**Kick-off: robot figure for a screw-together building set**

We sell building toys to families with children from five years. Our next box holds pieces for six models, and the one on the lid is an upright robot that a child screws together, poses and pushes along the floor. We pack the pieces loose in bags, so nobody assembles anything before the child does. Please design the robot and all its pieces.

- Volume: 100,000 sets a year. It is a cheap toy, and cost decides between otherwise equal answers.
- Size, standing with its arms forward: 300 to 380 mm high, at most 200 mm wide and 230 mm deep.
- Mass: at most 450 g.
- Variety: at most 40 different pieces, since every new shape costs us tooling and a bag position. The other five models use the same pieces, so avoid shapes that fit only here.
- Building: a five-year-old works with fingers and one blunt hand driver. The robot must survive 100 builds.
- Standing: it stands by itself on a level floor with the arms in any position, and moves when pushed on a hard floor. It must not roll off while a child is working on it.
- Arms: each moves in two directions and can be raised from level to straight up. It stays where it is put, also after weeks on a shelf. The arms carry only themselves.
- Play: the eyes turn when flicked, and one hand holds something that a child can turn.
- Safety: EN 71-1 for children over three, with no sharp edges or points. No batteries or electrics.

Bright colours, please, and a friendly, slightly crooked face. You are free in how the pieces are made and by whom.

---

**What the brief comes down to**

Strength is a small matter: the robot weighs under 4.5 N. The hard parts are balance, joints that hold a pose after creep, and few shapes. The sizing cases are the arm's weight on its shoulder, the spring of bent panels, and a child's hand on a driver.

**A grid that fits the height**

1. *Pitch 15 mm, holes 8.5 mm.* The nut is 13.5 mm square, so two nuts fit side by side with 1.5 mm between them. On a 20 mm pitch the same figure would grow from 340 to about 435 mm, over the limit.

2. *Rigid brackets and soft panels.* Brackets are ABS, 20 mm wide, with a 2 mm web and ribs that make them 3.5 mm deep. The ribs stand 16 mm apart, and the nut measures 17.4 mm over its rounded corners, so a nut in a bracket cannot spin and one driver tightens the joint. Panels are TPE of 50 Shore D, moulded flat, and most are bent by hand as they are bolted on. Rigid panels moulded in their final curve would need a left and a right tool. A flat panel, alike on both faces, is simply turned over. At an 8 mm bend its 3.5 mm border stretches 1.75/8 = 22%, which TPE takes and ABS does not.

**Standing on two wheels**

3. *Two wheels and two skids.* The axles sit 21 mm high under the hips. Behind each, a bolt points head down from the foot's sole and touches the floor 39 mm behind the axle. Four wheels lose: the ankle bracket's outermost holes are 30 mm apart, so 42 mm rims would overlap, and the robot would roll away under the builder's hands. The skids drag.

4. *Leaning back.* Each skid head is sunk 1.7 mm into the sole, which raises the lean from 0.7 to 3.2 degrees. With the centre of mass about 155 mm up, 134 mm above the axles, that moves it back 134 × sin 2.48° = 5.8 mm. The sole's web is 2.7 mm thick at the skid bolt, which leaves 1 mm between head and nut, and its ribs rise with it, so the nut cannot spin there either.

5. *Legs that carry.* A rigid U bracket stands on each foot and carries the pelvis; the yellow leg panel only braces it. A flat soft panel 30 mm wide and 60 mm between bolts would buckle at π²EI/L² = π² × 100 × 32/60² ≈ 9 N, less than a builder's hand presses.

6. *Deep ribs in the foot.* The bent heel panel pries the foot open with an estimated 0.27 N m. Over 30 mm of a 3.5 mm deep channel (I = 30 mm⁴) that bends the leg nearly 7 degrees, enough to tip the robot forward. Above the ankle the ribs therefore rise to 8 mm (I = 325 mm⁴), for about 0.6 degrees.

**Arms that stay put**

7. *Two axes from one bracket.* A bracket with its legs at 135 degrees turns on the shoulder bolt and carries the elbow bolt 33 mm away, on an axis 45 degrees outward. A straight strip would keep both axes parallel, and the hand in one plane.

8. *Friction with a soft spring.* At the shoulder, five soft faces are squeezed 0.03 mm each. At an estimated 400 N/mm that gives 60 N, reached over 27 degrees of nut turn. In an all-rigid stack a few degrees would decide, and the first creep would free the arm.

| Shoulder | N m |
|---|---|
| Needed: 0.29 N × 50 mm | 0.014 |
| New: 2 faces × 60 N × 0.5 × 5.2 mm | 0.3 |
| After creep to 20 N | 0.1 |

9. *Two nuts at each shoulder.* A single nut on the soft stack could creep round as the arm is worked, and the squeeze would be lost, so a second one is jammed against it. At the elbow, bolt and nut both turn with the forearm, and one nut is enough.

10. *A back that holds the straps.* The torso stands on a front plate and one waist angle. Behind, soft straps run from the shoulder bolts to a back plate, and on through a cross strap and a hoop to the pelvis. This gives the torso a second hold and keeps an arm from pushing the straps round. Two riveted straps cross at the waist and hang on the shoulder bolts.

**One rim for rolling and looking**

11. *Wheels and eyes share rim, axle and pulley.* The pulley clicks on to the axle's tip and keeps the rim on; elsewhere it is a 6 mm spacer. Axle and pulley are acetal, for the click and for dry running.

12. *The crooked face.* With both eye posts straight, the eyes' centres would be about 37 mm apart and the 42 mm rims would collide. The right post is turned out 12.5 degrees, which brings them to about 45 mm. Slots in the posts let an eye sit up to 4 mm higher or lower.

13. *Propeller in the left hand.* It is clamped between a spacer and the soft forearm, so it turns by hand and stays. A single nut could work loose as the propeller is turned, so a second one is jammed against it, as at the shoulders.

**Making 35 shapes**

Everything is injection moulded: 100,000 robots need 5.1 million nuts and 4.4 million bolts. Panels cut from 3.5 mm sheet would need no mould, but would lose the 2 mm web and weigh more.

- Angles and U brackets: ABS, with a slide for each arm. The 135-degree brackets need none, as their mould parts along the V.
- Bolts: ABS, between two thread jaws, cored to keep the walls even.
- Nut: its thread is one ridge of 0.95 turn, so plain core pins form it and nothing unscrews. Its root shears at about 33 mm² × 18 MPa ≈ 600 N, ten times a pivot's preload. A hand on the driver can reach that too, at about 0.2 × 600 N × 8 mm ≈ 1 N m. The driver isn't in the model yet; its handle must be small enough to stay well below.
- Soft panels: TPE, flat, in two-plate moulds. Leg panels, heel panels, forearms and hip straps each have one shape for left and right; chest plate and brow share another.
- Rims: ABS, with two side jaws for the flanges.
- Rivets: PP, for legs that flex at every build.

We buy in only resin and colour. There are no cables.

**Order of building**

1. Legs: foot, skid bolt, ankle bracket and axle; then heel panel, thigh bracket, shin bracket and leg panel.
2. Arms, the left one with its propeller.
3. Hip straps and back bands; the waist pair; then the back with its plate and red straps.
4. Legs, waist angle, belly plate and back on to the pelvis.
5. Torso shell, slid in flat behind the belly plate and bent back; chest plate; waist pair.
6. Arms, with both nuts run on; neck angles, eye posts, brow and antenna.
7. Rims and pulleys.

It comes apart in reverse. Pulleys pull off, and rivets leave when their legs are pinched.

**Check against the brief**

- Size: met; 340 high, 181 wide and 185 mm deep with the hands a little below level, or about 202 mm deep with the left arm level and a propeller blade straight ahead. Elbows turned out make it wider.
- Mass: met by estimate, at 350 to 400 g; to be weighed.
- Variety: met, 35 shapes for 164 pieces.
- Use in other models: partly missed. Straight brackets and plates keep the grid, but the shoulder bracket and most of the bent panels and straps have hole spacings of their own. Those of the panels and straps must go to multiples of 15 mm, or become slots that take one in, as in the leg panels, where a bend forbids it (the forearm's 35 mm round its elbow angle); whether the shoulder bracket may stay an exception is a question to the buyer. The hip straps (70 mm between holes), the back bands (69 mm) and the cross strap close one hoop, so a new spacing in one moves the hoop's lean and the arms' lowest stop; their bends have to be worked out together.
- Fingers and one driver: to be tested. Of the 51 nuts, 18 lie on flat or soft faces and must be held by fingers; pulleys need about 25 N to go on and 40 N to come off, and the doubled nuts at the shoulders and the propeller need both hands.
- 100 builds: to be tested, above all the pulley's tongues. They bend 4% at each click, near the most that acetal bears repeatedly; if they crack, the bead must be lower.
- Standing in any pose: to be tested, and the weakest point. The centre of mass lies an estimated 17 mm behind the axles, but only about 7 mm with both arms straight forward and the legs splayed by rolling. With the skid heads 1 mm less deep it would lie 134 × 1/39 = 3 mm further forward. Play at the ankles could use up the 4 mm left, and the builder would have to swivel the ankle brackets a degree, which is no task for a five-year-old. If it tips even as drawn, the sole must be thicker and the heads sunk deeper. The price of the depth drawn is drag: the skids carry 17/39 of the weight instead of 14/39. Both arms thrown back move the weight by at most 2 × 0.29 × 100/3.9 = 15 mm, to 32 mm behind the axles, still ahead of the skids at 39 mm.
- Pushed, and not rolling off: partly met. At a friction of 0.3 the skids drag 0.3 × 17/39 × 3.9 N ≈ 0.5 N, to be tested. That lets it be pushed, but won't hold it against a working hand once the rims are on, which is the last step; even a rubber skid would hold less than 2 N, so the wheels' rims must go on after the eyes' rims and pulleys, and come off first for later work. It is best pushed at the hips.
- Arms to straight up: met with the elbow turned out 10 degrees; otherwise the right forearm touches its eye at about 76 degrees above level. Neither arm can hang down: each stops about 20 degrees below level.
- Holding the pose: met when new, as the elbow's two soft faces also give 60 N (2 × 0.03 mm × an estimated 1000 N/mm); after weeks, to be tested.
- Turning eyes: met; the rims run free, with 0.3 mm of play on a 9 mm axle. Turning hand piece: met when new, with 0.3 N m / 40 mm ≈ 8 N at a blade's end; whether its two jammed nuts keep the squeeze as the propeller is turned is to be tested.
- EN 71-1: to be tested. Plate edges and panel corners are rounded. The axle ends stand 8 mm proud of the pulleys, at the eyes too, and must be shortened if they count as protruding parts. Bolts and nuts are small parts, so the box must carry the warning for children under three.
- Cost: not costed; moulds, resin and cycle times must be priced before release.

The model that follows doesn't have the new hole spacings of the panels and straps yet; they must be made before release.

design.py (build123d, millimetres) builds the pieces and their assembly, and ends with product, the parts list, where each made piece names the folder of its shop programs. Its other words: bodies: what moves as one, the first standing still; joins: how the copies of a body hold; joints: a tree, each at 0 in the pose drawn; stops: copies that meet at the end of a range; rolls: how it runs on the floor; order: each copy with the way it comes from, and how far; show: about six seconds of the product at work; along: threaded on before the wire is fixed; yearly: how many are made in a year; spec: the ratings, loads, sizes and flows of such a product. Part 1 of 2:

FILE: design.py
"""Robot figure of a screw-together construction set: rigid brackets and soft panels on plastic bolts."""
from functools import cache
from math import asin, atan2, cos, degrees, hypot, radians, sin, tan

from build123d import *


# The system's grid
PITCH = 15
HOLE_D = 8.5
DRAFT = 0.6

# Bolt, nut, spacer and rivet
THREAD_D, THREAD_PITCH, ROOT_D = 8, 2, 6.5
GROOVE_BASE, GROOVE_MOUTH, THREAD_START = 0.5, 1.6, 3.7
THREAD_PLAY, FLANK_PLAY, RIDGE_TURNS = 0.15, 0.2, 0.95  # a full nut thread needs an unscrewing core, so it is one ridge, just short of a turn
HEAD_D, HEAD_H, HEAD_EDGE = 14.5, 5.5, 1.5
SOCKET, SOCKET_DEPTH, CORE_D, CORE_DEPTH = 5.5, 3.5, 4, 20
TIP_WALL, TIP_CHAMFER, TIP_CORE_D = 1.5, 0.9, 3.5
SHORT, MEDIUM, LONG = 10.5, 16, 30  # shank lengths; the short one ends clear of the skid bolt in each heel
NUT_AF, NUT_H, NUT_CORNER, NUT_EDGE = 13.5, 5, 2, 0.5
SPACER_D, SPACER_H, SPACER_EDGE = 13, 9, 0.3
RIVET_HEAD_D, RIVET_HEAD_H = 13, 4
RIVET_BARB, RIVET_NOSE, RIVET_LEG_W, RIVET_LEG_T = 0.6, 4, 5, 1.4  # two flat legs, which a thumb pushes home and two fingers pinch to free
RIVET_ROOM, RIVET_LAND = 0.2, 0.5  # the barbs catch on square ledges, so that a bent strap cannot pry the rivet out

# Rigid brackets and plates; a bracket is measured from its outer faces
WIDTH, WEB, RIB_W, RIB_H, RIB_PAST = 20, 2, 2, 1.5, 4
RING_D, RING_W, RING_DEPTH, CORNER_R = 14.6, 0.8, 0.2, 1.5
INNER_R = WEB / 2
DEPTH = WEB + RIB_H
DRAFT_FROM = 9  # an arm has its full thickness this far from the base
ANGLE, NECK_ANGLE, U_BRACKET, FOOT, PELVIS = (1, 1, 1), (2, 1, 1), (3, 1, 2), (3, 3, 2), (5, 1, 2)  # holes in the base, holes in an arm, arms
EYE_SLOT = 4  # an eye post has a slot behind the rim, in which the axle is clamped up to this far above or below the middle
SPLAY = 45
SHOULDER_LEG, ELBOW_LEG, SHIN_LEG = 16, 20, 15
SEAT_D = 16  # a flat seat round each pivot hole, level with the ribs
WAIST_SEAT_D = 14  # the waist bolt clamps its angle on a seat in the pelvis, level with the ribs
SKID_SEAT_D, SKID_SUNK, SOLE_MORE = 15.5, 1.7, 1  # the skid bolt's head is sunk in the foot's sole, which brings the weight back from the wheels; the sole is thicker for it
FOOT_DEPTH, FOOT_RAMP = 8, (22, 30)  # above the ankle the foot's ribs rise to this depth, so that the bent heel panel cannot tip the leg forward
BOSS_D, BOSS_T, BOSS_TAPER = 12, DEPTH + 0.3, 25  # the back strap bears on a boss, clear of the ribs that turn past it
PLATE_T, PLATE_EDGE, SLOT_L, SLOT_W = 3, 0.6, 9.5, 4
BELLY_DROP = 26
BLADE_NOTCH_R = 8

# Rim, axle and pulley
RIM_D, RIM_W, DRUM_D, MOUTH_D = 42, 21, 37, 34
FLANGE_T, FLANGE_GAP, RIM_RIB = 1.4, 2.4, 1.2
DISH_D, DISH_TOP, DISH_WALL = 22, 9, 1.4
HUB_D, HUB_W, SPOKES = 12.4, 9, 6
JOURNAL_D, RUN_PLAY, END_PLAY = 9, 0.3, 0.25
COLLAR, COLLAR_T, THRUST_D, THRUST_T = 14, 3.5, 14, 2
RIM_AT, AXLE_L = 21, 39.5
FLUTE_W, FLUTE_WEB, TIP_NOTCH = 3.6, 2.4, 1.5
PULLEY_D, PULLEY_H, PULLEY_LIP, PULLEY_GROOVE = 20, 6, 1.1, 2.2
KEY_L, KEY_W = 13.6, 5.6
TONGUE_T, TONGUE_W, TONGUE_ROOT, TONGUE_SUNK = 1, 3.4, 0.8, 0.1
BEAD, BEAD_IN, BEAD_OUT = 0.6, 1.1, 0.5  # the pulley's click and its two ramps: about 25 N on, 40 N off
GROOVE_FLAT, GROOVE_LAND = 0.2, 2.2
AXLE_THREAD = PULLEY_H + WEB + NUT_H
PULLEY_AT = RIM_AT + HUB_W / 2 + END_PLAY
BEAD_AT = PULLEY_H - TONGUE_SUNK - BEAD_OUT

# Soft panels and straps are flat shapes, alike on both faces, which are bent by hand as they are bolted on; one flat mould serves left and right
# Their TPE is 50 Shore D, about 100 MPa
SOFT_T, SOFT_WEB, BORDER, EYELET_D, LAND_D, MOAT_W = 3.5, 2, 2, 17, 12.5, 1
SQUEEZE = 0.03  # on each soft face of a pivot: 60 N at a shoulder (five faces, 400 N/mm) and at an elbow or the wrist (two, 1000 N/mm); the 20 N that creep leaves hold about 0.1 N m
MARGIN, PANEL_CORNER, PANEL_NOSE = 15, 4, 8
STRAP_W = 19
CHEST_SLOT, CHEST_CHIN = 5.8, 14
BROW_DIP, BROW_DIP_FROM, BROW_DROOP = 3.5, -25, 0.5  # it dips between the posts, and its nose arches over the eyes
SHELL_HALF, SHELL_R, SHELL_END, SHELL_HEM, SHELL_KNEE = 38, 11, 12, 37, 10
LEG_HOLES, LEG_NOSE, LEG_WIDE, LEG_SLOT, LEG_R = 4 * PITCH, 15.5, 44, (29, 33), 8
LEG_RELIEF = (17.5, 14)  # the corner behind the wheel is cut back to clear the rim
FOREARM_HOLES, FOREARM_MARGIN, FOREARM_NOSE, FOREARM_R = 90, 14, 17.5, 12
FOREARM_TAB, FOREARM_TAB_END, FOREARM_TAB_BACK, FOREARM_THROAT, FOREARM_THROAT_R = 24, 12, 11, (25, 29), 20
HAND_TWIST, HAND_TWIST_ZONE, HAND_TWIST_CURL = 9, (10, 80), 15  # the left forearm twists toward the hand: degrees, from where to where, and how far round its curl
LINK_FRONT, LINK_TOP, LINK_SLANT = 14, 10, 4.5
LINK_REAR, LINK_LOW = 16, 20  # an arm link runs in to the torso's flank, and its waist strap takes up its line from there, so that each arm can be posed by itself
HEEL_RISE, HEEL_BULGE_R, HEEL_BULGE, HEEL_R = 15, 20, 35, 8.5
HEEL_TAB, HEEL_SLOT, HEEL_THROAT, HEEL_TOE, HEEL_TOE_OUT, HEEL_TOE_R = 47, (28, 34), 24, 13, 10, 10
WIDE_STRAP_W = 21
WAIST_DROP, WAIST_SWING, WAIST_LAP_X, WAIST_LAP_SLOPE = 93.5, 9, 2, 20
WAIST_SLOPE, WAIST_FLAT, WAIST_LOW_R = (33, 48), (10.5, 7), 10  # right and left
WAIST_HIGH_R = 9  # each waist strap turns up inside the shell and hangs on a shoulder bolt
HIP_STRAP_HOLES, HIP_STRAP_FLAT, HIP_STRAP_R = 70, 8, 15
HIP_STRAP_FALL, HIP_STRAP_IN, HIP_STRAP_TWIST = 1.5, 12, 30
BAND_HOLES, BAND_TIP, BAND_TOP_RUN, BAND_KNEE_R, BAND_TOP_SLOPE = 69, 17, 26, 30, 71.5
BAND_LOW_RUN, BAND_R, BAND_LAP_X, BAND_WINDOW_X, BAND_WINDOW_D = 11, 8, -8, 6.5, 12.5
CROSS_HOLES, CROSS_R = 8 * PITCH, 12
STRAP_R = 20  # the red straps run round behind the torso to the back plate
BACK_HALF, BACK_FOOT_HALF, BACK_MARGIN, BACK_FOOT_RUN, BACK_R = 26, 11, 10, 8, 8

# Where the links lie; a U bracket stands on each foot and carries the pelvis, so the soft leg panels bear no weight
HIP_X, CHEST_X = 2 * PITCH, PITCH
AXLE_Z = RIM_D / 2
SHIN_Z = AXLE_Z + 2 * PITCH
THIGH_Z = SHIN_Z + LEG_HOLES
PELVIS_Z = THIGH_Z + PITCH
WAIST_Z = PELVIS_Z + DEPTH
BELLY_Z = WAIST_Z + PITCH + BELLY_DROP
CHEST_Z = BELLY_Z + 4 * PITCH
FRONT_Y = -PITCH
LEG_Y = FRONT_Y - DEPTH
AXLE_Y = LEG_Y + PITCH
NECK_Y = FRONT_Y + SOFT_T + 2 * PITCH
SHOULDER_Y = 4
RIGHT, LEFT = -1, 1
SIDES = (RIGHT, LEFT)

ARM_DROOP = 17.5
ELBOW_TURN = {RIGHT: -1, LEFT: -1.5}
POST_LEAN = 4
EYE_TURN = {RIGHT: 12.5, LEFT: 0}
EYE_RISE = {RIGHT: EYE_SLOT, LEFT: 0}
ANTENNA_TURN = 47
BLADE_TURN = -145
RIM_TURN = -90
SKID_Y = FRONT_Y + 3 * PITCH
HEEL_LEAN = degrees(asin((AXLE_Z - PITCH + SKID_SUNK - HEAD_H) / (SKID_Y - AXLE_Y + HEAD_D / 2 - HEAD_EDGE)))  # it rocks back on to the skid bolts' heads

ON = (Align.CENTER, Align.CENTER, Align.MIN)
UNDER = (Align.CENTER, Align.CENTER, Align.MAX)


# ---------------------------------------------------------------- fasteners

def flank(radius):
    """Half the groove's width at a radius."""
    root, mouth = ROOT_D / 2, THREAD_D / 2 + 0.2
    return (GROOVE_BASE + (GROOVE_MOUTH - GROOVE_BASE) * (radius - root) / (mouth - root)) / 2


@cache
def thread_groove():
    """One turn of the right-handed groove."""
    with BuildPart() as turn:
        with BuildLine():
            Helix(THREAD_PITCH, THREAD_PITCH, THREAD_D / 2)
        with BuildSketch(Plane.XZ):
            root, out = ROOT_D / 2, THREAD_D / 2 + 0.2
            Polygon((root, -flank(root)), (out, -flank(out)), (out, flank(out)), (root, flank(root)), align=None)
        sweep(is_frenet=True)
    return turn.part


def threaded_shank(length):
    """A shank from z = 0 down, threaded to a pitch short of its root."""
    with BuildPart() as shank:
        Cylinder(THREAD_D / 2, length, align=UNDER, rotation=(0, 0, 90))
        chamfer(shank.edges().sort_by(Axis.Z)[0], TIP_CHAMFER)
        for turn in range(int(length / THREAD_PITCH) + 1):
            with Locations((0, 0, -THREAD_START - turn * THREAD_PITCH)):
                add(thread_groove(), mode=Mode.SUBTRACT)
    return shank.part


def bolt(length):
    with BuildPart() as part:
        with BuildSketch():
            Circle(HEAD_D / 2)
        extrude(amount=HEAD_H, taper=1)
        fillet(part.edges().sort_by(Axis.Z)[-1], HEAD_EDGE)
        add(threaded_shank(length))
        with BuildSketch(Plane.XY.offset(HEAD_H)):
            RectangleRounded(SOCKET, SOCKET, 0.6)
        extrude(amount=-SOCKET_DEPTH, taper=1, mode=Mode.SUBTRACT)
        with BuildSketch(Plane.XY.offset(HEAD_H - SOCKET_DEPTH)):
            Circle(CORE_D / 2)
        solid = HEAD_H - SOCKET_DEPTH + length - TIP_WALL
        extrude(amount=-min(solid, CORE_DEPTH), taper=DRAFT, mode=Mode.SUBTRACT)
        if solid > CORE_DEPTH:  # a long shank is cored from its tip as well
            with BuildSketch(Plane.XY.offset(-length)):
                Circle(TIP_CORE_D / 2)
            extrude(amount=solid - CORE_DEPTH, taper=DRAFT, mode=Mode.SUBTRACT)
    return part.part


def make_short_bolt():
    return bolt(SHORT)


def make_bolt():
    return bolt(MEDIUM)


def make_long_bolt():
    return bolt(LONG)


def make_nut():
    bore = THREAD_D / 2 + THREAD_PLAY
    with BuildPart() as part:
        with BuildSketch(Plane.XY.offset(-NUT_H / 2)):
            RectangleRounded(NUT_AF, NUT_AF, NUT_CORNER)
            Circle(bore, mode=Mode.SUBTRACT)
        extrude(amount=NUT_H / 2, both=True)
        levels = part.edges().group_by(Axis.Z)
        chamfer(levels[0] + levels[-1], NUT_EDGE)
        # The ridge bears on the groove's lower flank; the play lies above it
        with BuildLine():
            Helix(THREAD_PITCH, RIDGE_TURNS * THREAD_PITCH, THREAD_D / 2, center=(0, 0, -THREAD_START))
        with BuildSketch(Plane.XZ):
            crest, foot = ROOT_D / 2 + THREAD_PLAY, bore + 0.2
            with Locations((0, -THREAD_START)):
                Polygon((crest, -flank(crest)), (foot, -flank(foot)), (foot, flank(foot) - FLANK_PLAY), (crest, flank(crest) - FLANK_PLAY), align=None)
        sweep(is_frenet=True)
    return part.part


def sleeve(height):
    with BuildPart() as part:
        with BuildSketch(Plane.XZ):
            slope = height * tan(radians(DRAFT))
            Polygon((HOLE_D / 2, 0), (SPACER_D / 2, 0), (SPACER_D / 2 - slope, height), (HOLE_D / 2 - slope, height), align=None)
        revolve(axis=Axis.Z)
        chamfer(part.edges().filter_by(GeomType.CIRCLE), SPACER_EDGE)
    return part.part


def make_spacer():
    return sleeve(SPACER_H)


def make_short_spacer():
    return sleeve(DEPTH)


def make_rivet():
    grip, hole = 2 * SOFT_T, HOLE_D / 2
    shank, barb, ledge = THREAD_D / 2 + 0.1, hole + RIVET_BARB, grip + RIVET_ROOM
    with BuildPart() as part:
        with BuildSketch(Plane.XZ):
            Polygon((0, 0), (shank, 0), (shank, -ledge), (barb, -ledge), (barb, -ledge - RIVET_LAND),
                    (shank - 0.2, -grip - RIVET_NOSE), (0, -grip - RIVET_NOSE), align=None)
        revolve(axis=Axis.Z)
        Box(HEAD_D, RIVET_LEG_W, grip + RIVET_NOSE, align=UNDER, mode=Mode.INTERSECT)
        with BuildSketch(Plane.XZ):
            RectangleRounded(2 * (shank - RIVET_LEG_T), 2 * (grip + RIVET_NOSE), 0.6, align=(Align.CENTER, Align.MAX))
        extrude(amount=hole, both=True, mode=Mode.SUBTRACT)
        with BuildSketch(Plane.XZ) as head:
            Polygon((CORE_D / 2 - 0.1, 0), (RIVET_HEAD_D / 2, 0), (RIVET_HEAD_D / 2 - 0.1, RIVET_HEAD_H), (CORE_D / 2, RIVET_HEAD_H), align=None)
            fillet(head.vertices().group_by(Axis.Y)[-1].sort_by(Axis.X)[-1], 1)
        revolve(axis=Axis.Z)
    return part.part


# ---------------------------------------------------------------- wheel and eye

def make_rim():
    half, hub = RIM_W / 2, HUB_W / 2
    with BuildPart() as part:
        with BuildSketch(Plane.XZ):
            mouth = MOUTH_D / 2
            Polygon((DISH_D / 2 - 0.1, 0), (DRUM_D / 2, 0), (DRUM_D / 2, half), (mouth, half), (mouth - 0.1, DISH_TOP), (DISH_D / 2, hub - 0.5), align=None)
            tall, thin = (RIM_D - DRUM_D) / 2, 0.1
            for top, lean in ((half, 0), (half - FLANGE_T - FLANGE_GAP, thin)):
                with Locations((DRUM_D / 2, top)):
                    Polygon((0, 0), (0, -FLANGE_T), (tall, thin - FLANGE_T), (tall, -lean), align=None)
            bore = (JOURNAL_D + RUN_PLAY) / 2
            Polygon((bore, 0), (HUB_D / 2 + 0.1, 0), (HUB_D / 2, hub), (bore + 0.4, hub), (bore + 0.04, hub - 0.4), align=None)
            mirror(about=Plane.XZ)
        revolve(axis=Axis.Z)
        # Cross ribs between the inner flanges; their sides lie along the slides' way
        with BuildSketch():
            Rectangle(RIM_RIB, RIM_D)
            with Locations((0, RIM_D / 4 - 0.5), (0, -RIM_D / 4 + 0.5)):
                Rectangle(RIM_D, RIM_RIB)
            Circle(RIM_D / 2 - 0.2, mode=Mode.INTERSECT)
            Circle(DRUM_D / 2 - 0.5, mode=Mode.SUBTRACT)
        extrude(amount=half - FLANGE_T - FLANGE_GAP - 0.5, both=True)
        # Spokes from the hub to the dish
        with BuildSketch():
            with PolarLocations((HUB_D + DISH_D) / 4, SPOKES, 30):
                Rectangle((DISH_D - HUB_D) / 2 + 1, RIM_RIB)
        extrude(amount=hub - 1.5, both=True)
        # Alternate sectors of the dish are cored from the front and from the back
        for face in (0, 180):
            with Locations(Rot(0, face, 0)):
                with PolarLocations(0, SPOKES // 2, 60):
                    add(dish_pocket(), mode=Mode.SUBTRACT)
    return part.part


@cache
def dish_pocket():
    inner, outer, lean = DISH_D / 2 + DISH_WALL, MOUTH_D / 2 - 0.2, RIM_W * tan(radians(DRAFT))
    with BuildPart() as pocket:
        with BuildSketch(Plane.XZ) as profile:
            Polygon((inner - lean / 2, RIM_W / 2), (inner + lean / 2, -HUB_W / 2 + 1), (outer - lean, -DISH_TOP + 2.5), (outer, RIM_W / 2), align=None)
            fillet(profile.vertices().sort_by(Axis.Y)[:2], DISH_WALL * 0.7)
        revolve(axis=Axis.Z)
        for way in (1, -1):
            normal = Vector(sin(radians(180 / SPOKES)), -way * cos(radians(180 / SPOKES)), tan(radians(DRAFT)))
            split(bisect_by=Plane((0, 0, 0), z_dir=normal).offset(RIM_RIB / 2), keep=Keep.TOP)
        sides = pocket.faces().filter_by(GeomType.PLANE).sort_by(Axis.Z)
        fillet(sides[:2].edges() - sides[-1].edges(), DISH_WALL / 2)
    return pocket.part


def make_axle():
    r, thrust, click = JOURNAL_D / 2, RIM_AT - HUB_W / 2 - END_PLAY, PULLEY_AT + BEAD_AT
    with BuildPart() as part:
        with BuildSketch():
            RectangleRounded(COLLAR, COLLAR, NUT_CORNER)
        extrude(amount=COLLAR_T)
        with BuildSketch(Plane.XZ):
            Polygon((0, 0), (r, 0), (r, thrust - THRUST_T), (THRUST_D / 2, thrust - THRUST_T), (THRUST_D / 2, thrust), (r, thrust),
                    (r, click - GROOVE_FLAT - BEAD_IN), (r - BEAD, click - GROOVE_FLAT), (r - BEAD, click + GROOVE_FLAT), (r, click + GROOVE_FLAT + BEAD_OUT),
                    (r, AXLE_L - 0.6), (r - 0.6, AXLE_L), (0, AXLE_L), align=None)
        revolve(axis=Axis.Z)
        add(threaded_shank(AXLE_THREAD))
        with BuildSketch(Plane.XY.offset(-AXLE_THREAD)):  # core hole
            Circle(CORE_D / 2)
        extrude(amount=AXLE_THREAD + thrust - THRUST_T, taper=DRAFT, mode=Mode.SUBTRACT)
        # Flutes keep the journal's walls even
        for side in (Plane.XZ, Plane.XZ.reverse()):
            for low, high in ((thrust + 0.5, click - GROOVE_LAND), (click + GROOVE_LAND, AXLE_L - TIP_NOTCH - 1)):
                with BuildSketch(Plane((0, 0, (low + high) / 2), (0, 0, 1), side.z_dir).offset(FLUTE_WEB / 2)):
                    RectangleRounded(high - low, FLUTE_W, 1)
                extrude(amount=r, mode=Mode.SUBTRACT)
        with Locations((0, 0, AXLE_L - TIP_NOTCH)):
            Box(FLUTE_W, JOURNAL_D + 2, TIP_NOTCH, align=ON, mode=Mode.SUBTRACT)
    return part.part


def make_pulley():
    bore, tip = (JOURNAL_D + RUN_PLAY) / 2, PULLEY_H - TONGUE_SUNK
    with BuildPart() as part:
        with BuildSketch(Plane.XZ):
            Polygon((bore, 0), (PULLEY_D / 2, 0), (PULLEY_D / 2, PULLEY_H), (bore + PULLEY_H * tan(radians(DRAFT)), PULLEY_H), align=None)
            with Locations((PULLEY_D / 2, PULLEY_H / 2)):
                Ellipse(PULLEY_GROOVE, PULLEY_H / 2 - PULLEY_LIP, mode=Mode.SUBTRACT)
        revolve(axis=Axis.Z)
        # Keyhole, with a spring tongue in each of its ends
        with BuildSketch(Plane.XY.offset(PULLEY_H)):
            RectangleRounded(KEY_L, KEY_W, 0.6)
        extrude(amount=TONGUE_ROOT - PULLEY_H, taper=1, mode=Mode.SUBTRACT)
        with BuildPart(mode=Mode.PRIVATE) as tongue:
            with BuildSketch(Plane.XZ):
                nose = JOURNAL_D / 2 - BEAD + 0.03
                Polygon((bore - 0.05, 0), (bore + TONGUE_T, 0), (bore + TONGUE_T - 0.2, tip), (bore - 0.1, tip), (nose, BEAD_AT),
                        (bore - 0.1, BEAD_AT - BEAD_IN), align=None)
            extrude(amount=TONGUE_W / 2, both=True)
            with BuildSketch():
                Rectangle(2 * PULLEY_D, TONGUE_W - 0.02)
            extrude(amount=PULLEY_H, taper=1, mode=Mode.INTERSECT)
        with PolarLocations(0, 2):
            add(tongue.part)
    return part.part


# ---------------------------------------------------------------- rigid brackets and plates

def arm_floor(hole):
    """The web's thickness at an arm's first, second or third hole; it thins toward the tip by the draft."""
    return WEB - (hole - 1) * PITCH * tan(radians(DRAFT))


def leg_outline(first, holes):
    """One leg seen flat: from the corner at x = 0 to a round end about its last hole."""
    last = first + (holes - 1) * PITCH
    with BuildSketch() as outline:
        Rectangle(last, WIDTH, align=(Align.MIN, Align.CENTER))
        with Locations((last, 0)):
            Circle(WIDTH / 2)
    return outline.sketch


@cache
def ring_mark():
    """The shallow ring that is moulded round each hole."""
    with BuildPart() as ring:
        with BuildSketch(Plane.XZ):
            with Locations(((RING_D - RING_W) / 2, 0)):
                Polygon((-RING_W / 2, 0), (0, -RING_DEPTH), (RING_W / 2, 0), (0, RING_DEPTH), align=None)
        revolve(axis=Axis.Z)
    return ring.part


def bracket_room(base, arm, arms, past=PITCH, sole=0):
    """The room inside a bracket, with its draft: the channel, the rib-free tips, and the space over the ribs."""
    span, top, lean = (base + 1) * PITCH + (2 - arms) * past, (arm + 1) * PITCH + past, tan(radians(DRAFT))
    channel, ribs_end = WIDTH / 2 - RIB_W, arm * PITCH + RIB_PAST

    def between_arms(inset):
        low, high = inset + (DRAFT_FROM - inset) * lean, inset + (DRAFT_FROM - top) * lean
        with BuildSketch() as section:
            Polygon((low + sole, inset), (span - low, inset), (span - high, top), (high + sole, top), align=None)
            fillet(section.vertices().group_by(Axis.Y)[0], INNER_R)
        return section.sketch

    with BuildPart() as room:
        with BuildSketch(Plane.XZ):
            add(between_arms(WEB))
        extrude(amount=2 * WIDTH, both=True)
        with BuildSketch(Plane.YZ):
            Polygon((0, 0), (channel, 0), (channel + ribs_end * lean, ribs_end), (2 * WIDTH, ribs_end), (2 * WIDTH, top), (0, top), align=None)
            mirror(about=Plane.YZ)
        extrude(amount=span, mode=Mode.INTERSECT)
        with BuildSketch(Plane.XZ):
            add(between_arms(DEPTH))
        extrude(amount=2 * WIDTH, both=True)
        if arms == 1:
            with Locations((base * PITCH + RIB_PAST + PITCH / 2, 0, WEB)):
                Box(PITCH, 2 * WIDTH, DEPTH, align=ON)
    return room.part


def bracket(base, arm, arms, slot=0, sole=0):
    """A ribbed angle or U: a base along x with that many holes, and one or two arms along z. slot: the middle hole is drawn out this far each way.
    sole: the arm at x = 0 is this much thicker, ribs and all."""
    span, tip = (base + 1) * PITCH, arm * PITCH + WIDTH / 2
    end = span if arms == 2 else base * PITCH + WIDTH / 2
    with BuildPart() as part:
        Box(end, WIDTH, tip, align=(Align.MIN, Align.CENTER, Align.MIN))
        fillet(part.edges().filter_by(Axis.Y).group_by(Axis.Z)[0].sort_by(Axis.X)[:arms], CORNER_R)
        with BuildSketch(Plane((0, 0, 0), (0, 0, 1), (1, 0, 0))):
            add(leg_outline(PITCH, arm))
        extrude(amount=2 * span, mode=Mode.INTERSECT)
        if arms == 1:
            with BuildSketch():
                add(leg_outline(PITCH, base))
            extrude(amount=tip, mode=Mode.INTERSECT)
        add(bracket_room(base, arm, arms, sole=sole), mode=Mode.SUBTRACT)
        seats = [Pos(k * PITCH, 0, 0) for k in range(1, base + 1)]
        if slot:
            with BuildSketch(Plane(seats.pop(base // 2))):
                SlotCenterToCenter(2 * slot, HOLE_D)
            extrude(amount=DEPTH, mode=Mode.SUBTRACT)
        for x, inward in ((0, 90), (span, -90))[:arms]:
            seats += [Pos(x, 0, k * PITCH) * Rot(0, inward, 0) for k in range(1, arm + 1)]
        with Locations(*seats):
            add(ring_mark(), mode=Mode.SUBTRACT)
            Cylinder(HOLE_D / 2, 2 * DEPTH, mode=Mode.SUBTRACT)
    return part.part


def make_angle():
    return bracket(*ANGLE)


def make_neck_angle():
    return bracket(*NECK_ANGLE)


def make_u_bracket():
    return bracket(*U_BRACKET)


def make_eye_post():
    return bracket(*U_BRACKET, slot=EYE_SLOT)


def make_foot():
    """The arm at x = 0 is the sole."""
    (start, full), lean = FOOT_RAMP, tan(radians(DRAFT))
    inner, outer, top = WIDTH / 2 - RIB_W, WIDTH / 2, (FOOT[0] + 1) * PITCH - WEB
    with BuildPart() as ribs:
        with BuildSketch(Plane.YZ.offset(start)):
            Polygon((inner + DEPTH * lean, DEPTH), (outer, DEPTH), (outer - (FOOT_DEPTH - DEPTH) * lean, FOOT_DEPTH), (inner + FOOT_DEPTH * lean, FOOT_DEPTH), align=None)
            mirror(about=Plane.YZ)
        extrude(amount=top - start)
        split(bisect_by=Plane((start, 0, DEPTH), z_dir=(FOOT_DEPTH - DEPTH, 0, start - full)))
    with BuildPart() as part:
        add(bracket(*FOOT, sole=SOLE_MORE))
        add(ribs.part)
        with BuildSketch(Plane.YZ.offset(SKID_SUNK)):
            with Locations((0, FOOT[1] * PITCH)):
                Circle(SKID_SEAT_D / 2)
        extrude(amount=-SKID_SUNK, taper=-1, mode=Mode.SUBTRACT)
    return part.part


def make_pelvis():
    with BuildPart() as part:
        add(bracket(*PELVIS))
        with BuildSketch(Plane.XY.offset(WEB)):
            with Locations((3 * PITCH, 0)):
                Circle(WAIST_SEAT_D / 2)
                Circle(HOLE_D / 2, mode=Mode.SUBTRACT)
        extrude(amount=RIB_H, taper=1)
    return part.part


def splay_seat(leg, way):
    """A hole of a splayed bracket, on its outer face, z pointing into the channel."""
    return Rot(0, -way * SPLAY / 2, 0) * Pos(way * leg, 0, 0)


def splay_leg(leg, seat, boss=False):
    """One ribbed leg of a 135-degree bracket, rising toward +x from a corner on the y axis."""
    with BuildPart() as flat:
        with BuildSketch():
            add(leg_outline(leg, 1))
        extrude(amount=DEPTH, taper=1)
        with BuildSketch(Plane.XY.offset(WEB)):
            Rectangle(4 * leg, WIDTH - 2 * RIB_W)
            with Locations((leg + RIB_PAST, 0)):
                Rectangle(leg, 2 * WIDTH, align=(Align.MIN, Align.CENTER))
        extrude(amount=DEPTH, taper=-1, mode=Mode.SUBTRACT)
        if seat:
            with BuildSketch(Plane.XZ):
                near, far = leg - SEAT_D / 2 - 0.5, leg + RIB_PAST - 0.5
                Polygon((near - RIB_H, WEB), (far, WEB), (far, DEPTH), (near, DEPTH), align=None)
            extrude(amount=(WIDTH - RIB_W) / 2, both=True)
            with Locations((leg, 0, WEB)):
                Cylinder(SEAT_D / 2, RIB_H, align=ON)
        if boss:
            with BuildSketch(Plane.XY.offset(BOSS_T)):
                with Locations((leg, 0)):
                    Circle(BOSS_D / 2)
            extrude(amount=DEPTH - BOSS_T, taper=-BOSS_TAPER)
        with Locations((leg, 0, 0)):
            add(ring_mark(), mode=Mode.SUBTRACT)
            Cylinder(HOLE_D / 2, 3 * DEPTH, mode=Mode.SUBTRACT)
    with BuildPart() as part:
        add(flat.part, rotation=(0, -SPLAY / 2, 0))
        split(bisect_by=Plane.YZ)
    return part.part


def splay_bracket(first, second, pivots=False):
    """Two legs at 135 degrees, opening upward: the first toward -x, the second toward +x."""
    with BuildPart() as part:
        add(splay_leg(first, pivots, boss=pivots), rotation=(0, 0, 180))
        add(splay_leg(second, pivots))
    return part.part


def make_shoulder_bracket():
    return splay_bracket(SHOULDER_LEG, ELBOW_LEG, pivots=True)


def make_shin_bracket():
    return splay_bracket(SHIN_LEG, SHIN_LEG)


def plate(corners, holes, slots, notch=0):
    """A flat rigid plate, round about the outer holes, with a ring round each hole and slots between them."""
    with BuildPart() as part:
        with BuildSketch() as outline:
            if notch:
                for end in (corners[0], corners[2]):
                    with Locations((end[0] / 2, end[1] / 2)):
                        SlotCenterToCenter(hypot(*end), WIDTH, rotation=Vector(1, 0).get_signed_angle(Vector(end), Vector(0, 0, 1)))
                fillet(outline.vertices().sort_by_distance((WIDTH / 2, WIDTH / 2, 0))[0], notch)
            elif len(corners) == 2:
                SlotCenterPoint((Vector(corners[0]) + Vector(corners[1])) / 2, corners[1], WIDTH)
            else:
                Polygon(*corners, align=None)
                offset(amount=WIDTH / 2)
        extrude(amount=PLATE_T)
        levels = part.edges().group_by(Axis.Z)
        fillet(levels[0] + levels[-1], PLATE_EDGE)
        with BuildSketch():
            with Locations(*holes):
                Circle(HOLE_D / 2)
            for a, b in slots:
                with Locations((Vector(a) + Vector(b)) / 2):
                    SlotOverall(SLOT_L, SLOT_W, rotation=Vector(1, 0).get_signed_angle(Vector(b) - Vector(a), Vector(0, 0, 1)))
        extrude(amount=PLATE_T, mode=Mode.SUBTRACT)
        with Locations(*[(*hole, z) for hole in holes for z in (0, PLATE_T)]):
            add(ring_mark(), mode=Mode.SUBTRACT)
    return part.part


def make_belly_plate():
    holes = [(-CHEST_X, 0), (0, -BELLY_DROP), (CHEST_X, 0)]
    return plate(holes, holes, list(zip(holes, holes[1:] + holes[:1])))


def make_propeller():
    holes = [(2 * PITCH, 0), (0, 0), (0, 2 * PITCH)]
    return plate(holes, holes, list(zip(holes, holes[1:])), BLADE_NOTCH_R)


def make_strip():
    holes = [(0, 0), (2 * PITCH, 0)]
    return plate(holes, holes, [holes])


# ---------------------------------------------------------------- soft panels

def stretches(bends, reach=400):
    """Splits a panel along x. A bend is (x where it starts, radius, degrees); it curls toward -z, away from x = 0.
    Gives (x0, x1, radius or 0, degrees, frame at the end nearer x = 0)."""
    out = []
    for way in (1, -1):
        frame, x = Location(), 0
        for start, radius, angle in sorted((b for b in bends if b[0] * way > 0), key=lambda b: abs(b[0])):
            if abs(start - x) > 1e-6:
                out.append((x, start, 0, 0, frame))
            frame *= Pos(start - x, 0, 0)
            x = start + way * radius * radians(abs(angle))
            out.append((start, x, radius, angle, frame))
            drop = radius if angle > 0 else -radius
            frame *= Pos(0, 0, -drop) * Rot(0, way * angle, 0) * Pos(0, 0, drop)
        out.append((x, way * reach, 0, 0, frame))
    return out


def along(bends, x, y=0):
    """The place of the flat panel's point (x, y) once it is bent, on the middle of its thickness."""
    for x0, x1, radius, angle, frame in stretches(bends):
        if min(x0, x1) <= x <= max(x0, x1):
            if not radius:
                return frame * Pos(x - x0, y, 0)
            drop = radius if angle > 0 else -radius
            return frame * Pos(0, y, -drop) * Rot(0, degrees((x - x0) / drop), 0) * Pos(0, 0, drop)


def wrapped(face, middle, length, radius, thickness):
    """A flat face laid round the y axis, its x = middle on top, as a solid of that thickness."""
    inner = radius - thickness / 2

    def shadow(wire):
        lay = lambda p: Vector(inner * sin((p.X - middle) / radius), p.Y, 0)
        edges = []
        for edge in wire.edges():
            a, b = edge @ 0, edge @ 1
            square = edge.geom_type == GeomType.LINE and min(abs(a.X - b.X), abs(a.Y - b.Y)) < 1e-6
            edges.append(Edge.make_line(lay(a), lay(b)) if square else Edge.make_spline([lay(edge @ (k / 12)) for k in range(13)]))
        return Wire(edges)

    prism = Solid.extrude(Face(shadow(face.outer_wire()), [shadow(w) for w in face.inner_wires()]), (0, 0, 2 * radius))
    half = min(length / radius / 2 + 0.1, 1.5)
    arc = Edge.make_three_point_arc(*[(inner * sin(a), -200, inner * cos(a)) for a in (-half, 0, half)])
    skins = Face.extrude(arc, (0, 400, 0)).intersect(prism).faces()
    return [Solid.thicken(skin, thickness if skin.normal_at().Z > 0 else -thickness) for skin in skins]


def flexed(sketch, thickness, bends):
    """A flat sketch given its thickness and bent."""
    solids, size = [], sketch.bounding_box()
    for x0, x1, radius, angle, frame in stretches(bends):
        if max(x0, x1) < size.min.X + 0.01 or min(x0, x1) > size.max.X - 0.01:
            continue
        with BuildSketch() as stretch:
            add(sketch)
            with Locations(((x0 + x1) / 2, 0)):
                Rectangle(abs(x1 - x0), 400, mode=Mode.INTERSECT)
        for face in stretch.faces():
            if radius:
                over = Rot(0, 0 if angle > 0 else 180, 0)
                laid = face if angle > 0 else face.mirror(Plane.YZ.offset((x0 + x1) / 2))
                crown = along(bends, (x0 + x1) / 2) * over * Pos(0, 0, -radius)
                solids += [crown * s for s in wrapped(laid, (x0 + x1) / 2, abs(x1 - x0), radius, thickness)]
            else:
                solids.append(frame * Pos(-x0, 0, -thickness / 2) * Solid.extrude(face, (0, 0, thickness)))
    return solids


def eyelets(holes, diameter):
    """Round holes (x, y) and slots (x, y, x2, y2)."""
    with BuildSketch() as sketch:
        for hole in holes:
            if len(hole) == 2:
                with Locations(hole):
                    Circle(diameter / 2)
            else:
                SlotCenterPoint((Vector(hole[:2]) + Vector(hole[2:])) / 2, hole[2:], diameter)
    return sketch.sketch


def outline_of(corners):
    """A polygon of (x, y, corner radius)."""
    with BuildSketch() as sketch:
        Polygon(*[c[:2] for c in corners], align=None)
        for x, y, radius in corners:
            fillet(sketch.vertices().sort_by_distance((x, y, 0))[0], radius)
    return sketch.sketch


def layers(outline, holes, ribbed=True):
    """A thin web with a raised border and raised eyelets on both faces, or a strap of full thickness. A moat rings each hole's land.
    Gives each layer's sketch and thickness."""
    with BuildSketch() as moats:
        add(eyelets(holes, LAND_D + 2 * MOAT_W))
        add(eyelets(holes, LAND_D), mode=Mode.SUBTRACT)
    with BuildSketch() as raised:
        add(eyelets(holes, EYELET_D) if ribbed else outline)
        add(moats.sketch, mode=Mode.SUBTRACT)
        if ribbed:
            add(outline - offset(outline, -BORDER, mode=Mode.PRIVATE))
            add(outline, mode=Mode.INTERSECT)
        add(eyelets(holes, HOLE_D), mode=Mode.SUBTRACT)
    with BuildSketch() as web:
        add(offset(outline, -BORDER / 2, mode=Mode.PRIVATE))
        add(eyelets(holes, HOLE_D + BORDER), mode=Mode.SUBTRACT)
    return (raised.sketch, SOFT_T), (web.sketch, SOFT_WEB)


def soft_panel(outline, holes, bends=(), ribbed=True):
    with BuildPart() as part:
        for sketch, thickness in layers(outline, holes, ribbed):
            add(flexed(sketch, thickness, bends))
    return part.part


def strap_outline(start, end, width=STRAP_W):
    """Round about x = start and x = end."""
    with BuildSketch() as outline:
        SlotCenterPoint(((start + end) / 2, 0), (end, 0), width)
    return outline.sketch


def mirrored(shape):
    with BuildPart() as part:
        add(mirror(shape, Plane.XZ, mode=Mode.PRIVATE))
    return part.part


def both_ways(*bends):
    return [(way * start, radius, angle) for way in (1, -1) for start, radius, angle in bends]


def arc_length(radius, angle):
    return radius * radians(abs(angle))


def trapezoid():
    """The outline and the holes that chest plate and brow share."""
    low = -2 * PITCH - MARGIN
    half = [(CHEST_CHIN, low, PANEL_NOSE), (CHEST_X + MARGIN, -1, 2 * PANEL_NOSE), (CHEST_X + MARGIN, MARGIN, PANEL_CORNER)]
    slots = [(way * CHEST_X, 0, way * (CHEST_X + CHEST_SLOT), 0) for way in (1, -1)]
    return outline_of(half + [(-x, y, r) for x, y, r in half[::-1]]), slots + [(0, -2 * PITCH)]


def make_chest_plate():
    return soft_panel(*trapezoid())


def brow_height(x, y):
    """The brow's middle surface: it lies flat on each leaning post, dips between them, and arches over the eyes."""
    gap, nose = WIDTH / 2, max(-y - PITCH, 0) / (2 * PITCH)
    across = min(abs(x) / gap, 1)
    back = min(max(1 - y / BROW_DIP_FROM, 0), 1)
    roof = (max(abs(x), gap) - gap * (1 - across ** 2) / 2) * tan(radians(POST_LEAN))
    dip = BROW_DIP * (1 - across ** 2) ** 3 * sin(radians(90 * back)) ** 2
    return (CHEST_X + CHEST_SLOT) * tan(radians(POST_LEAN)) - roof - dip - BROW_DROOP * nose ** 2


def make_brow():
    outline, holes = trapezoid()
    size = outline.bounding_box()
    xs, ys = (range(round(low) - 2, round(high) + 3, step) for low, high, step in ((size.min.X, size.max.X, 1), (size.min.Y, size.max.Y, 4)))
    middle = Face.make_surface_from_array_of_points([[(x, y, brow_height(x, y)) for x in xs] for y in ys], tol=0.005)
    with BuildPart() as part:
        for sketch, thickness in layers(outline, holes):
            with BuildPart(mode=Mode.PRIVATE) as layer:
                extrude(sketch, amount=PITCH, both=True)
                add(Pos(0, 0, -thickness / 2) * Solid.extrude(middle, (0, 0, thickness)), mode=Mode.INTERSECT)
            add(layer.part)
    return part.part


SHELL_FLAT = SHELL_HALF - SOFT_T / 2 - SHELL_R
SHELL_BENDS = both_ways((SHELL_FLAT, SHELL_R, 90))
SHELL_HOLE = SHELL_FLAT + arc_length(SHELL_R, 90) + SHOULDER_Y - FRONT_Y - SOFT_T / 2 - SHELL_R


def shell(bends=()):
    end = SHELL_HOLE + SHELL_END
    half = [(SHELL_HEM, -4 * PITCH - MARGIN, PANEL_NOSE), (end, -SHELL_KNEE, 2 * PANEL_NOSE), (end, MARGIN, PANEL_CORNER)]
    holes = [(way * x, y) for way in (1, -1) for x, y in ((CHEST_X, 0), (SHELL_HOLE, 0), (CHEST_X, -4 * PITCH))]
    return soft_panel(outline_of(half + [(-x, y, r) for x, y, r in half[::-1]]), holes + [(0, -2 * PITCH)], bends)


def make_torso_shell():
    return shell(SHELL_BENDS)


LEG_BENDS = [(SHIN_LEG + (SOFT_T / 2 - LEG_R) * tan(radians(SPLAY / 2)), LEG_R, SPLAY)]


def leg_panel(bends=()):
    holes = [(0, 0), (0, LEG_HOLES), (LEG_SLOT[0], 0, LEG_SLOT[1], 0)]
    outline = outline_of([(-MARGIN, -MARGIN, PANEL_CORNER), (LEG_WIDE - LEG_RELIEF[0], -MARGIN, PANEL_CORNER),
                          (LEG_WIDE, LEG_RELIEF[1] - MARGIN, PANEL_CORNER), (LEG_WIDE, 2, PANEL_CORNER),
                          (LEG_NOSE, LEG_HOLES + MARGIN, PANEL_NOSE), (-MARGIN, LEG_HOLES + MARGIN, PANEL_CORNER)])
    return soft_panel(outline, holes, bends)


@cache
def make_left_leg_panel():
    return leg_panel(LEG_BENDS)


def make_right_leg_panel():
    return mirrored(make_left_leg_panel())


def heel_run():
    """From the top hole back, over the heel's curl and down to the ankle hole: the bends and the length between the holes."""
    back, drop = LEG_Y + 4 * PITCH + SOFT_T / 2 - SKID_Y, 3 * PITCH + SOFT_T / 2
    s, c = sin(radians(HEEL_BULGE)), cos(radians(HEEL_BULGE))
    slant = (drop - HEEL_RISE - HEEL_R * (1 + s) - HEEL_BULGE_R * s) / c
    top = back + HEEL_BULGE_R * (1 - c) + slant * s - HEEL_R * c
    knee = top + arc_length(HEEL_R, 90 + HEEL_BULGE) + slant
    curl = [(top + k * arc_length(HEEL_R, 90 + HEEL_BULGE) / 2, HEEL_R, (90 + HEEL_BULGE) / 2) for k in (0, 1)]
    return curl + [(knee, HEEL_BULGE_R, -HEEL_BULGE)], knee + arc_length(HEEL_BULGE_R, HEEL_BULGE) + HEEL_RISE


HEEL_BENDS, HEEL_HOLES = heel_run()


def heel_panel(bends=()):
    toe = HEEL_HOLES + HEEL_TOE
    outline = outline_of([(-MARGIN, MARGIN, PANEL_CORNER), (-MARGIN, -HEEL_TAB, PANEL_CORNER), (MARGIN, -HEEL_TAB, PANEL_CORNER),
                          (MARGIN, -HEEL_THROAT, PANEL_NOSE), (toe, -HEEL_TOE_OUT, HEEL_TOE_R), (toe, MARGIN, HEEL_TOE_R)])
    return soft_panel(outline, [(0, 0), (HEEL_HOLES, 0), (0, -HEEL_SLOT[0], 0, -HEEL_SLOT[1])], bends)


@cache
def make_left_heel_panel():
    return heel_panel(HEEL_BENDS)


def make_right_heel_panel():
    return mirrored(make_left_heel_panel())


CURL_OUT, CURL_UP = PITCH + 1.5 * SOFT_T, DEPTH + SOFT_T / 2 - SQUEEZE
FOREARM_BENDS = [(CURL_OUT - FOREARM_R, FOREARM_R, 90)]
CURL_HOLE = CURL_OUT + CURL_UP + PITCH - 2 * FOREARM_R + arc_length(FOREARM_R, 90)


def forearm(bends=()):
    tab, hand = CURL_HOLE + FOREARM_TAB_END, FOREARM_HOLES + FOREARM_MARGIN
    outline = outline_of([(-FOREARM_MARGIN, -FOREARM_MARGIN, PANEL_CORNER), (tab, -FOREARM_TAB_BACK, PANEL_CORNER), (tab, FOREARM_TAB, PANEL_CORNER),
                          (*FOREARM_THROAT, FOREARM_THROAT_R), (FOREARM_NOSE, hand, PANEL_CORNER), (-FOREARM_MARGIN, hand, PANEL_NOSE)])
    return soft_panel(outline, [(0, 0), (0, FOREARM_HOLES), (CURL_HOLE, 0)], bends)


@cache
def make_right_forearm():
    return forearm(FOREARM_BENDS)


CURL_AXIS = Pos(CURL_OUT - FOREARM_R, 0, -FOREARM_R)


def hand_twist(share=1):
    return CURL_AXIS * Rot(0, share * HAND_TWIST, 0) * CURL_AXIS.inverse()


def make_left_forearm():
    """The right forearm turned over; from the elbow to the hand its flat side rolls a little way round the curl."""
    start, end = HAND_TWIST_ZONE
    cut = lambda share: Plane.XZ.offset(start + share * (end - start))
    plain, seam = mirrored(make_right_forearm()), Plane(CURL_AXIS * Rot(0, 90 + HAND_TWIST_CURL, 0))
    rolled = {share: split(hand_twist(share) * plain, seam, Keep.BOTTOM) for share in (0, 0.5, 1)}
    with BuildPart() as part:
        add(split(plain, seam, Keep.TOP, mode=Mode.PRIVATE))
        add(split(rolled[0], cut(0), Keep.BOTTOM, mode=Mode.PRIVATE))
        loft([section(side, cut(share), mode=Mode.PRIVATE).face() for share, side in rolled.items()])
        add(split(rolled[1], cut(1), Keep.TOP, mode=Mode.PRIVATE))
    return part.part


def make_arm_link():
    corners = (-LINK_REAR, -LINK_TOP), (LINK_FRONT, -LINK_TOP), (LINK_FRONT, LINK_LOW), (-LINK_REAR, LINK_LOW - LINK_SLANT)
    return soft_panel(outline_of([(*corner, PANEL_CORNER) for corner in corners]), [(0, 0)])


def strap(holes, bends=(), width=STRAP_W, ribbed=False):
    """A strap that is round about its first and its last hole."""
    ends = [x for hole in holes for x in hole[::2]]
    return soft_panel(strap_outline(min(ends), max(ends), width), holes, bends, ribbed)


WAIST_X = SHELL_HALF - 1.5 * SOFT_T + SQUEEZE


def waist_run(side):
    """From its shoulder bolt a waist strap runs down and slants across the waist; the left one curls on to the right one, where they are riveted:
    its bends, and where the rivet lies along it."""
    slope, flat, lap, on_top = WAIST_SLOPE[side == LEFT], WAIST_FLAT[side == LEFT], -side * WAIST_LAP_SLOPE, SOFT_T * (side == LEFT)
    s, c, lap_s, lap_c = (f(radians(angle)) for angle in (slope, lap) for f in (sin, cos))
    slant = (WAIST_X - side * WAIST_LAP_X + on_top * lap_s - flat * lap_c - WAIST_HIGH_R * (1 - s) - WAIST_LOW_R * (s - lap_s)) / c
    upright = WAIST_DROP - on_top * lap_c - flat * lap_s - WAIST_HIGH_R * c - slant * s - WAIST_LOW_R * (lap_c - c)
    low = upright + arc_length(WAIST_HIGH_R, 90 - slope) + slant
    return [(upright, WAIST_HIGH_R, 90 - slope), (low, WAIST_LOW_R, slope - lap)], low + arc_length(WAIST_LOW_R, slope - lap) + flat


WAIST_BENDS, WAIST_RIVET = ({side: waist_run(side)[k] for side in SIDES} for k in (0, 1))


def waist_strap(side, bends=()):
    return strap([(0, 0), (WAIST_RIVET[side], 0)], bends, WIDE_STRAP_W, ribbed=True)


def make_right_waist_strap():
    return waist_strap(RIGHT, WAIST_BENDS[RIGHT])


def make_left_waist_strap():
    return waist_strap(LEFT, WAIST_BENDS[LEFT])


# A hip strap bends inward behind its pelvis bolt, and twists until its end lies on the back band
TWIST_HALF = (HIP_STRAP_HOLES - arc_length(HIP_STRAP_R, HIP_STRAP_IN)) / 2 - HIP_STRAP_FLAT
HIP_STRAP_BENDS = [(-TWIST_HALF, HIP_STRAP_R, HIP_STRAP_IN)]
HIP_STRAP_ENDS = [TWIST_HALF + HIP_STRAP_FLAT - HIP_STRAP_HOLES, TWIST_HALF + HIP_STRAP_FLAT]


def hip_strap(bends=(), twist=0):
    with BuildPart() as part:
        for share in (-1, -0.5, 0, 0.5, 1):
            with BuildSketch(Plane(Rot(share * twist / 2, 0, 0) * Plane.YZ.offset(share * TWIST_HALF).location)):
                Rectangle(WIDE_STRAP_W, SOFT_T)
        loft()
        for way, hole in zip((-1, 1), HIP_STRAP_ENDS):
            with BuildSketch(mode=Mode.PRIVATE) as end:
                add(strap_outline(*HIP_STRAP_ENDS, WIDE_STRAP_W))
                split(bisect_by=Plane((way * TWIST_HALF, 0, 0), z_dir=(way, 0, 0)))
            add(soft_panel(end.sketch, [(hole, 0)], bends, ribbed=False), rotation=(way * twist / 2, 0, 0))
    return part.part


@cache
def make_left_hip_strap():
    return hip_strap(HIP_STRAP_BENDS, HIP_STRAP_TWIST)


def make_right_hip_strap():
    return mirrored(make_left_hip_strap())


def hip_strap_hole(end):
    """The front (0) or the rear hole (1) in the strap's own coordinates."""
    return Rot((end - 0.5) * HIP_STRAP_TWIST, 0, 0) * along(HIP_STRAP_BENDS, HIP_STRAP_ENDS[end])


# The two back bands make a hoop that leans forward against the robot's back; the hip straps' ends give its lean and its slope
HIP_STRAP_X = 3 * PITCH - DEPTH - SOFT_T / 2 + SQUEEZE
HIP_STRAP = Pos(HIP_STRAP_X, 0, PELVIS_Z + PITCH) * Rot(-HIP_STRAP_FALL, 0, 0) * Plane.YZ.location * hip_strap_hole(0).inverse()
BAND_SEAT = Plane(HIP_STRAP * hip_strap_hole(1) * Pos(0, 0, -SOFT_T))
HOOP_LEAN, BAND_SLOPE = degrees(atan2(BAND_SEAT.z_dir.Y, -BAND_SEAT.z_dir.Z)), degrees(asin(BAND_SEAT.z_dir.X))
HOOP = Pos(0, BAND_SEAT.origin.Y, BAND_SEAT.origin.Z) * Rot(HOOP_LEAN, 0, 0)
BAND = HOOP * Pos(BAND_SEAT.origin.X, 0, 0) * Rot(0, -BAND_SLOPE, 0) * Rot(180, 0, 0)


def band_run(side):
    """From its lower bolt a back band runs up over a knee, and down round to the rivet, the right one on top: its bends, and where the rivet lies along it."""
    s, c, knee = sin(radians(BAND_SLOPE)), cos(radians(BAND_SLOPE)), BAND_TOP_SLOPE - BAND_SLOPE
    low = BAND_LOW_RUN - SOFT_T * (side == RIGHT) / s
    flat = BAND.position.X - low * c - BAND_R * s - side * BAND_LAP_X
    bends = [(BAND_HOLES - BAND_TOP_RUN - arc_length(BAND_KNEE_R, knee), BAND_KNEE_R, knee), (-low, BAND_R, BAND_SLOPE)]
    return bends, -low - arc_length(BAND_R, BAND_SLOPE) - flat


BAND_BENDS, BAND_RIVET = ({side: band_run(side)[k] for side in SIDES} for k in (0, 1))
BAND_TOP = BAND * along(BAND_BENDS[LEFT], BAND_HOLES)


def back_band(side, bends=()):
    """The left band is the longer one, and has a free hole beside the lap."""
    with BuildSketch() as outline:
        add(strap_outline(BAND_RIVET[side], BAND_HOLES + BAND_TIP - STRAP_W / 2))
        if side == LEFT:
            with Locations((BAND_RIVET[LEFT] + BAND_WINDOW_X - BAND_LAP_X, 0)):
                Circle(BAND_WINDOW_D / 2, mode=Mode.SUBTRACT)
    return soft_panel(outline.sketch, [(BAND_RIVET[side], 0), (0, 0), (BAND_HOLES, 0)], bends, ribbed=False)


def make_right_back_band():
    return back_band(RIGHT, BAND_BENDS[RIGHT])


def make_left_back_band():
    return back_band(LEFT, BAND_BENDS[LEFT])


def cross_run():
    """The cross strap hangs between the back bands' upper holes: its bends, and the place of its middle."""
    hole = (HOOP.inverse() * BAND_TOP * Pos(0, 0, -SOFT_T)).position
    s, c, arc = sin(radians(BAND_TOP_SLOPE)), cos(radians(BAND_TOP_SLOPE)), arc_length(CROSS_R, BAND_TOP_SLOPE)
    run = (CROSS_HOLES / 2 - arc + CROSS_R * s - hole.X) / (1 - c)
    return both_ways((CROSS_HOLES / 2 - arc - run, CROSS_R, BAND_TOP_SLOPE)), HOOP * Pos(0, 0, hole.Z - run * s - CROSS_R * (1 - c))

CROSS_BENDS, CROSS = cross_run()


def cross_strap(bends=()):
    return strap([(way * CROSS_HOLES / 2, 0) for way in (-1, 0, 1)], bends)


def make_cross_strap():
    return cross_strap(CROSS_BENDS)


def back_plate_run():
    """The back plate hangs from the red straps and curls forward on to the cross strap: its bend, the length between its holes, and its y."""
    foot, s, c = (CROSS * Pos(0, 0, SOFT_T)).position, sin(radians(HOOP_LEAN)), cos(radians(HOOP_LEAN))
    upright = CHEST_Z - foot.Z - BACK_FOOT_RUN * s - BACK_R * c
    return [(upright, BACK_R, 90 - HOOP_LEAN)], upright + arc_length(BACK_R, 90 - HOOP_LEAN) + BACK_FOOT_RUN, foot.Y + BACK_FOOT_RUN * c + BACK_R * (1 - s)


BACK_BENDS, BACK_HOLES, BACK_Y = back_plate_run()


def back_plate(bends=()):
    half = [(-BACK_MARGIN, BACK_HALF, PANEL_CORNER), (BACK_MARGIN, BACK_HALF, PANEL_NOSE), (BACK_HOLES + BACK_MARGIN, BACK_FOOT_HALF, PANEL_CORNER)]
    return soft_panel(outline_of([(x, -y, r) for x, y, r in half] + half[::-1]), [(0, -CHEST_X), (0, CHEST_X), (BACK_HOLES, 0)], bends)


def make_back_plate():
    return back_plate(BACK_BENDS)


STRAP_X = SHELL_HALF + BOSS_T + SOFT_T / 2 - 2 * SQUEEZE
STRAP_RUN = BACK_Y - SOFT_T - SHOULDER_Y - STRAP_R
STRAP_HOLES = STRAP_RUN + arc_length(STRAP_R, 90) + STRAP_X - STRAP_R - CHEST_X


def back_strap(bends=()):
    return strap([(0, 0), (STRAP_HOLES, 0)], bends)


def make_back_strap():
    return back_strap([(STRAP_RUN, STRAP_R, 90)])


# ---------------------------------------------------------------- places

X, Y, Z = Vector(1, 0, 0), Vector(0, 1, 0), Vector(0, 0, 1)
FLIP = Rot(180, 0, 0)
STAND = Pos(0, 0, AXLE_Z) * Rot(-HEEL_LEAN, 0, 0) * Pos(0, -AXLE_Y, -AXLE_Z)


def at(origin, x_dir, z_dir):
    return Plane(origin, x_dir, z_dir).location


def on(side, place):
    """A place on the left, or its mirror image on the right."""
    if side == LEFT:
        return place
    plane = Plane(place)
    return at(*[(-v.X, v.Y, v.Z) for v in (plane.origin, plane.x_dir, plane.z_dir)])


def front(x, y, z):
    """A place that faces forward, upright."""
    return at((x, y, z), X, -Y)


def post_root():
    return Pos(CHEST_X, 0, CHEST_Z) * Rot(0, POST_LEAN, 0)


def post(side):
    """The foot of an eye post on its bolt's axis, z up along the post."""
    return post_root() * Pos(0, NECK_Y, PITCH + PULLEY_H) * Rot(0, 0, EYE_TURN[side])


def eye_axle(side):
    return on(side, post(side) * at((0, -PITCH, 2 * PITCH + EYE_RISE[side]), Z, -Y))


def foot_axle(side):
    return on(side, at((HIP_X + PITCH + PULLEY_H, AXLE_Y, AXLE_Z), Z, X))


def shoulder():
    return Pos(SHELL_HALF - SQUEEZE, SHOULDER_Y, CHEST_Z) * Rot(ARM_DROOP, 0, 0)


def shoulder_bracket(side):
    return shoulder() * at((0, 0, 0), -Z, X) * splay_seat(SHOULDER_LEG, -1).inverse()


def elbow(side):
    """The elbow bolt's axis on the bracket's outer face: z outward and up, x outward and down, the hand toward -y."""
    return shoulder_bracket(side) * splay_seat(ELBOW_LEG, 1) * Rot(0, 0, ELBOW_TURN[side])


def wrist(side):
    """The wrist bolt's axis on the forearm's outer face."""
    return elbow(side) * Pos(0, 0, CURL_UP) * hand_twist(side == LEFT) * Pos(0, -FOREARM_HOLES, SOFT_T / 2)


def curl(side):
    """The second hole of the elbow angle, on its outer face."""
    return elbow(side) * at((PITCH, 0, -PITCH), -Y, X)


SHIN = at((HIP_X, LEG_Y, SHIN_Z), X, Y) * splay_seat(SHIN_LEG, -1).inverse()
BROW_SEAT = post_root() * Pos(0, NECK_Y, 5 * PITCH + PULLEY_H)
BROW_Z = BROW_SEAT.position.Z + SOFT_T / 2 - brow_height(BROW_SEAT.position.X, 0)
STRIP = on(RIGHT, BROW_SEAT * Pos(0, 0, SOFT_T) * Rot(0, 0, 180 - ANTENNA_TURN))
ANTENNA = STRIP * Pos(2 * PITCH, 0, PLATE_T) * Rot(0, 0, -ANTENNA_TURN)
BLADE = wrist(LEFT) * Pos(0, 0, -SQUEEZE) * Rot(0, 0, BLADE_TURN)
BROW_SPACER = post(LEFT) * Pos(0, 0, 4 * PITCH + SOFT_T)
STRAP = at((STRAP_X, SHOULDER_Y, CHEST_Z), Y, X)
WAIST = Pos(WAIST_X, SHOULDER_Y, CHEST_Z) * Rot(WAIST_SWING, 0, 0) * at((0, 0, 0), -Z, X)
RIVETS = [front(0, FRONT_Y - SOFT_T, CHEST_Z - 2 * PITCH),
          BAND * along(BAND_BENDS[LEFT], BAND_RIVET[LEFT]) * Pos(0, 0, SOFT_T / 2) * Rot(0, 0, 90),
          WAIST * along(WAIST_BENDS[LEFT], WAIST_RIVET[LEFT]) * FLIP * Pos(0, 0, SOFT_T / 2) * Rot(0, 0, 90),
          *[at((side * CHEST_X, BACK_Y + SOFT_T / 2, CHEST_Z), X, Y) for side in SIDES]]
AXLES = [foot_axle(RIGHT), foot_axle(LEFT), eye_axle(RIGHT), eye_axle(LEFT)]
SIDE_NAME = {RIGHT: "right", LEFT: "left"}

# Every bolt: the seat of its head, its length, and the thickness that it clamps
BOLTS = {
    "waist": (Pos(0, 0, WAIST_Z + WEB), MEDIUM, WEB + DEPTH),
    "belly": (front(0, FRONT_Y - PLATE_T, WAIST_Z + PITCH), MEDIUM, PLATE_T + WEB),
    "antenna": (ANTENNA * Pos(0, 0, 2 * SPACER_H), LONG, 2 * SPACER_H + PLATE_T),
    "right wrist": (on(RIGHT, wrist(RIGHT)), MEDIUM, SOFT_T),
    "left wrist": (wrist(LEFT) * Pos(0, 0, PLATE_T + SPACER_H - SQUEEZE), LONG, SOFT_T + PLATE_T + SPACER_H - 2 * SQUEEZE),
    "right brow": (on(RIGHT, post(RIGHT) * Pos(0, 0, 4 * PITCH + SOFT_T + PLATE_T)), MEDIUM, PLATE_T + SOFT_T + WEB),
    "left brow": (BROW_SPACER * Pos(0, 0, DEPTH), MEDIUM, DEPTH + SOFT_T + WEB),
    "back foot": (CROSS * Pos(0, 0, 1.5 * SOFT_T), MEDIUM, 2 * SOFT_T),
}
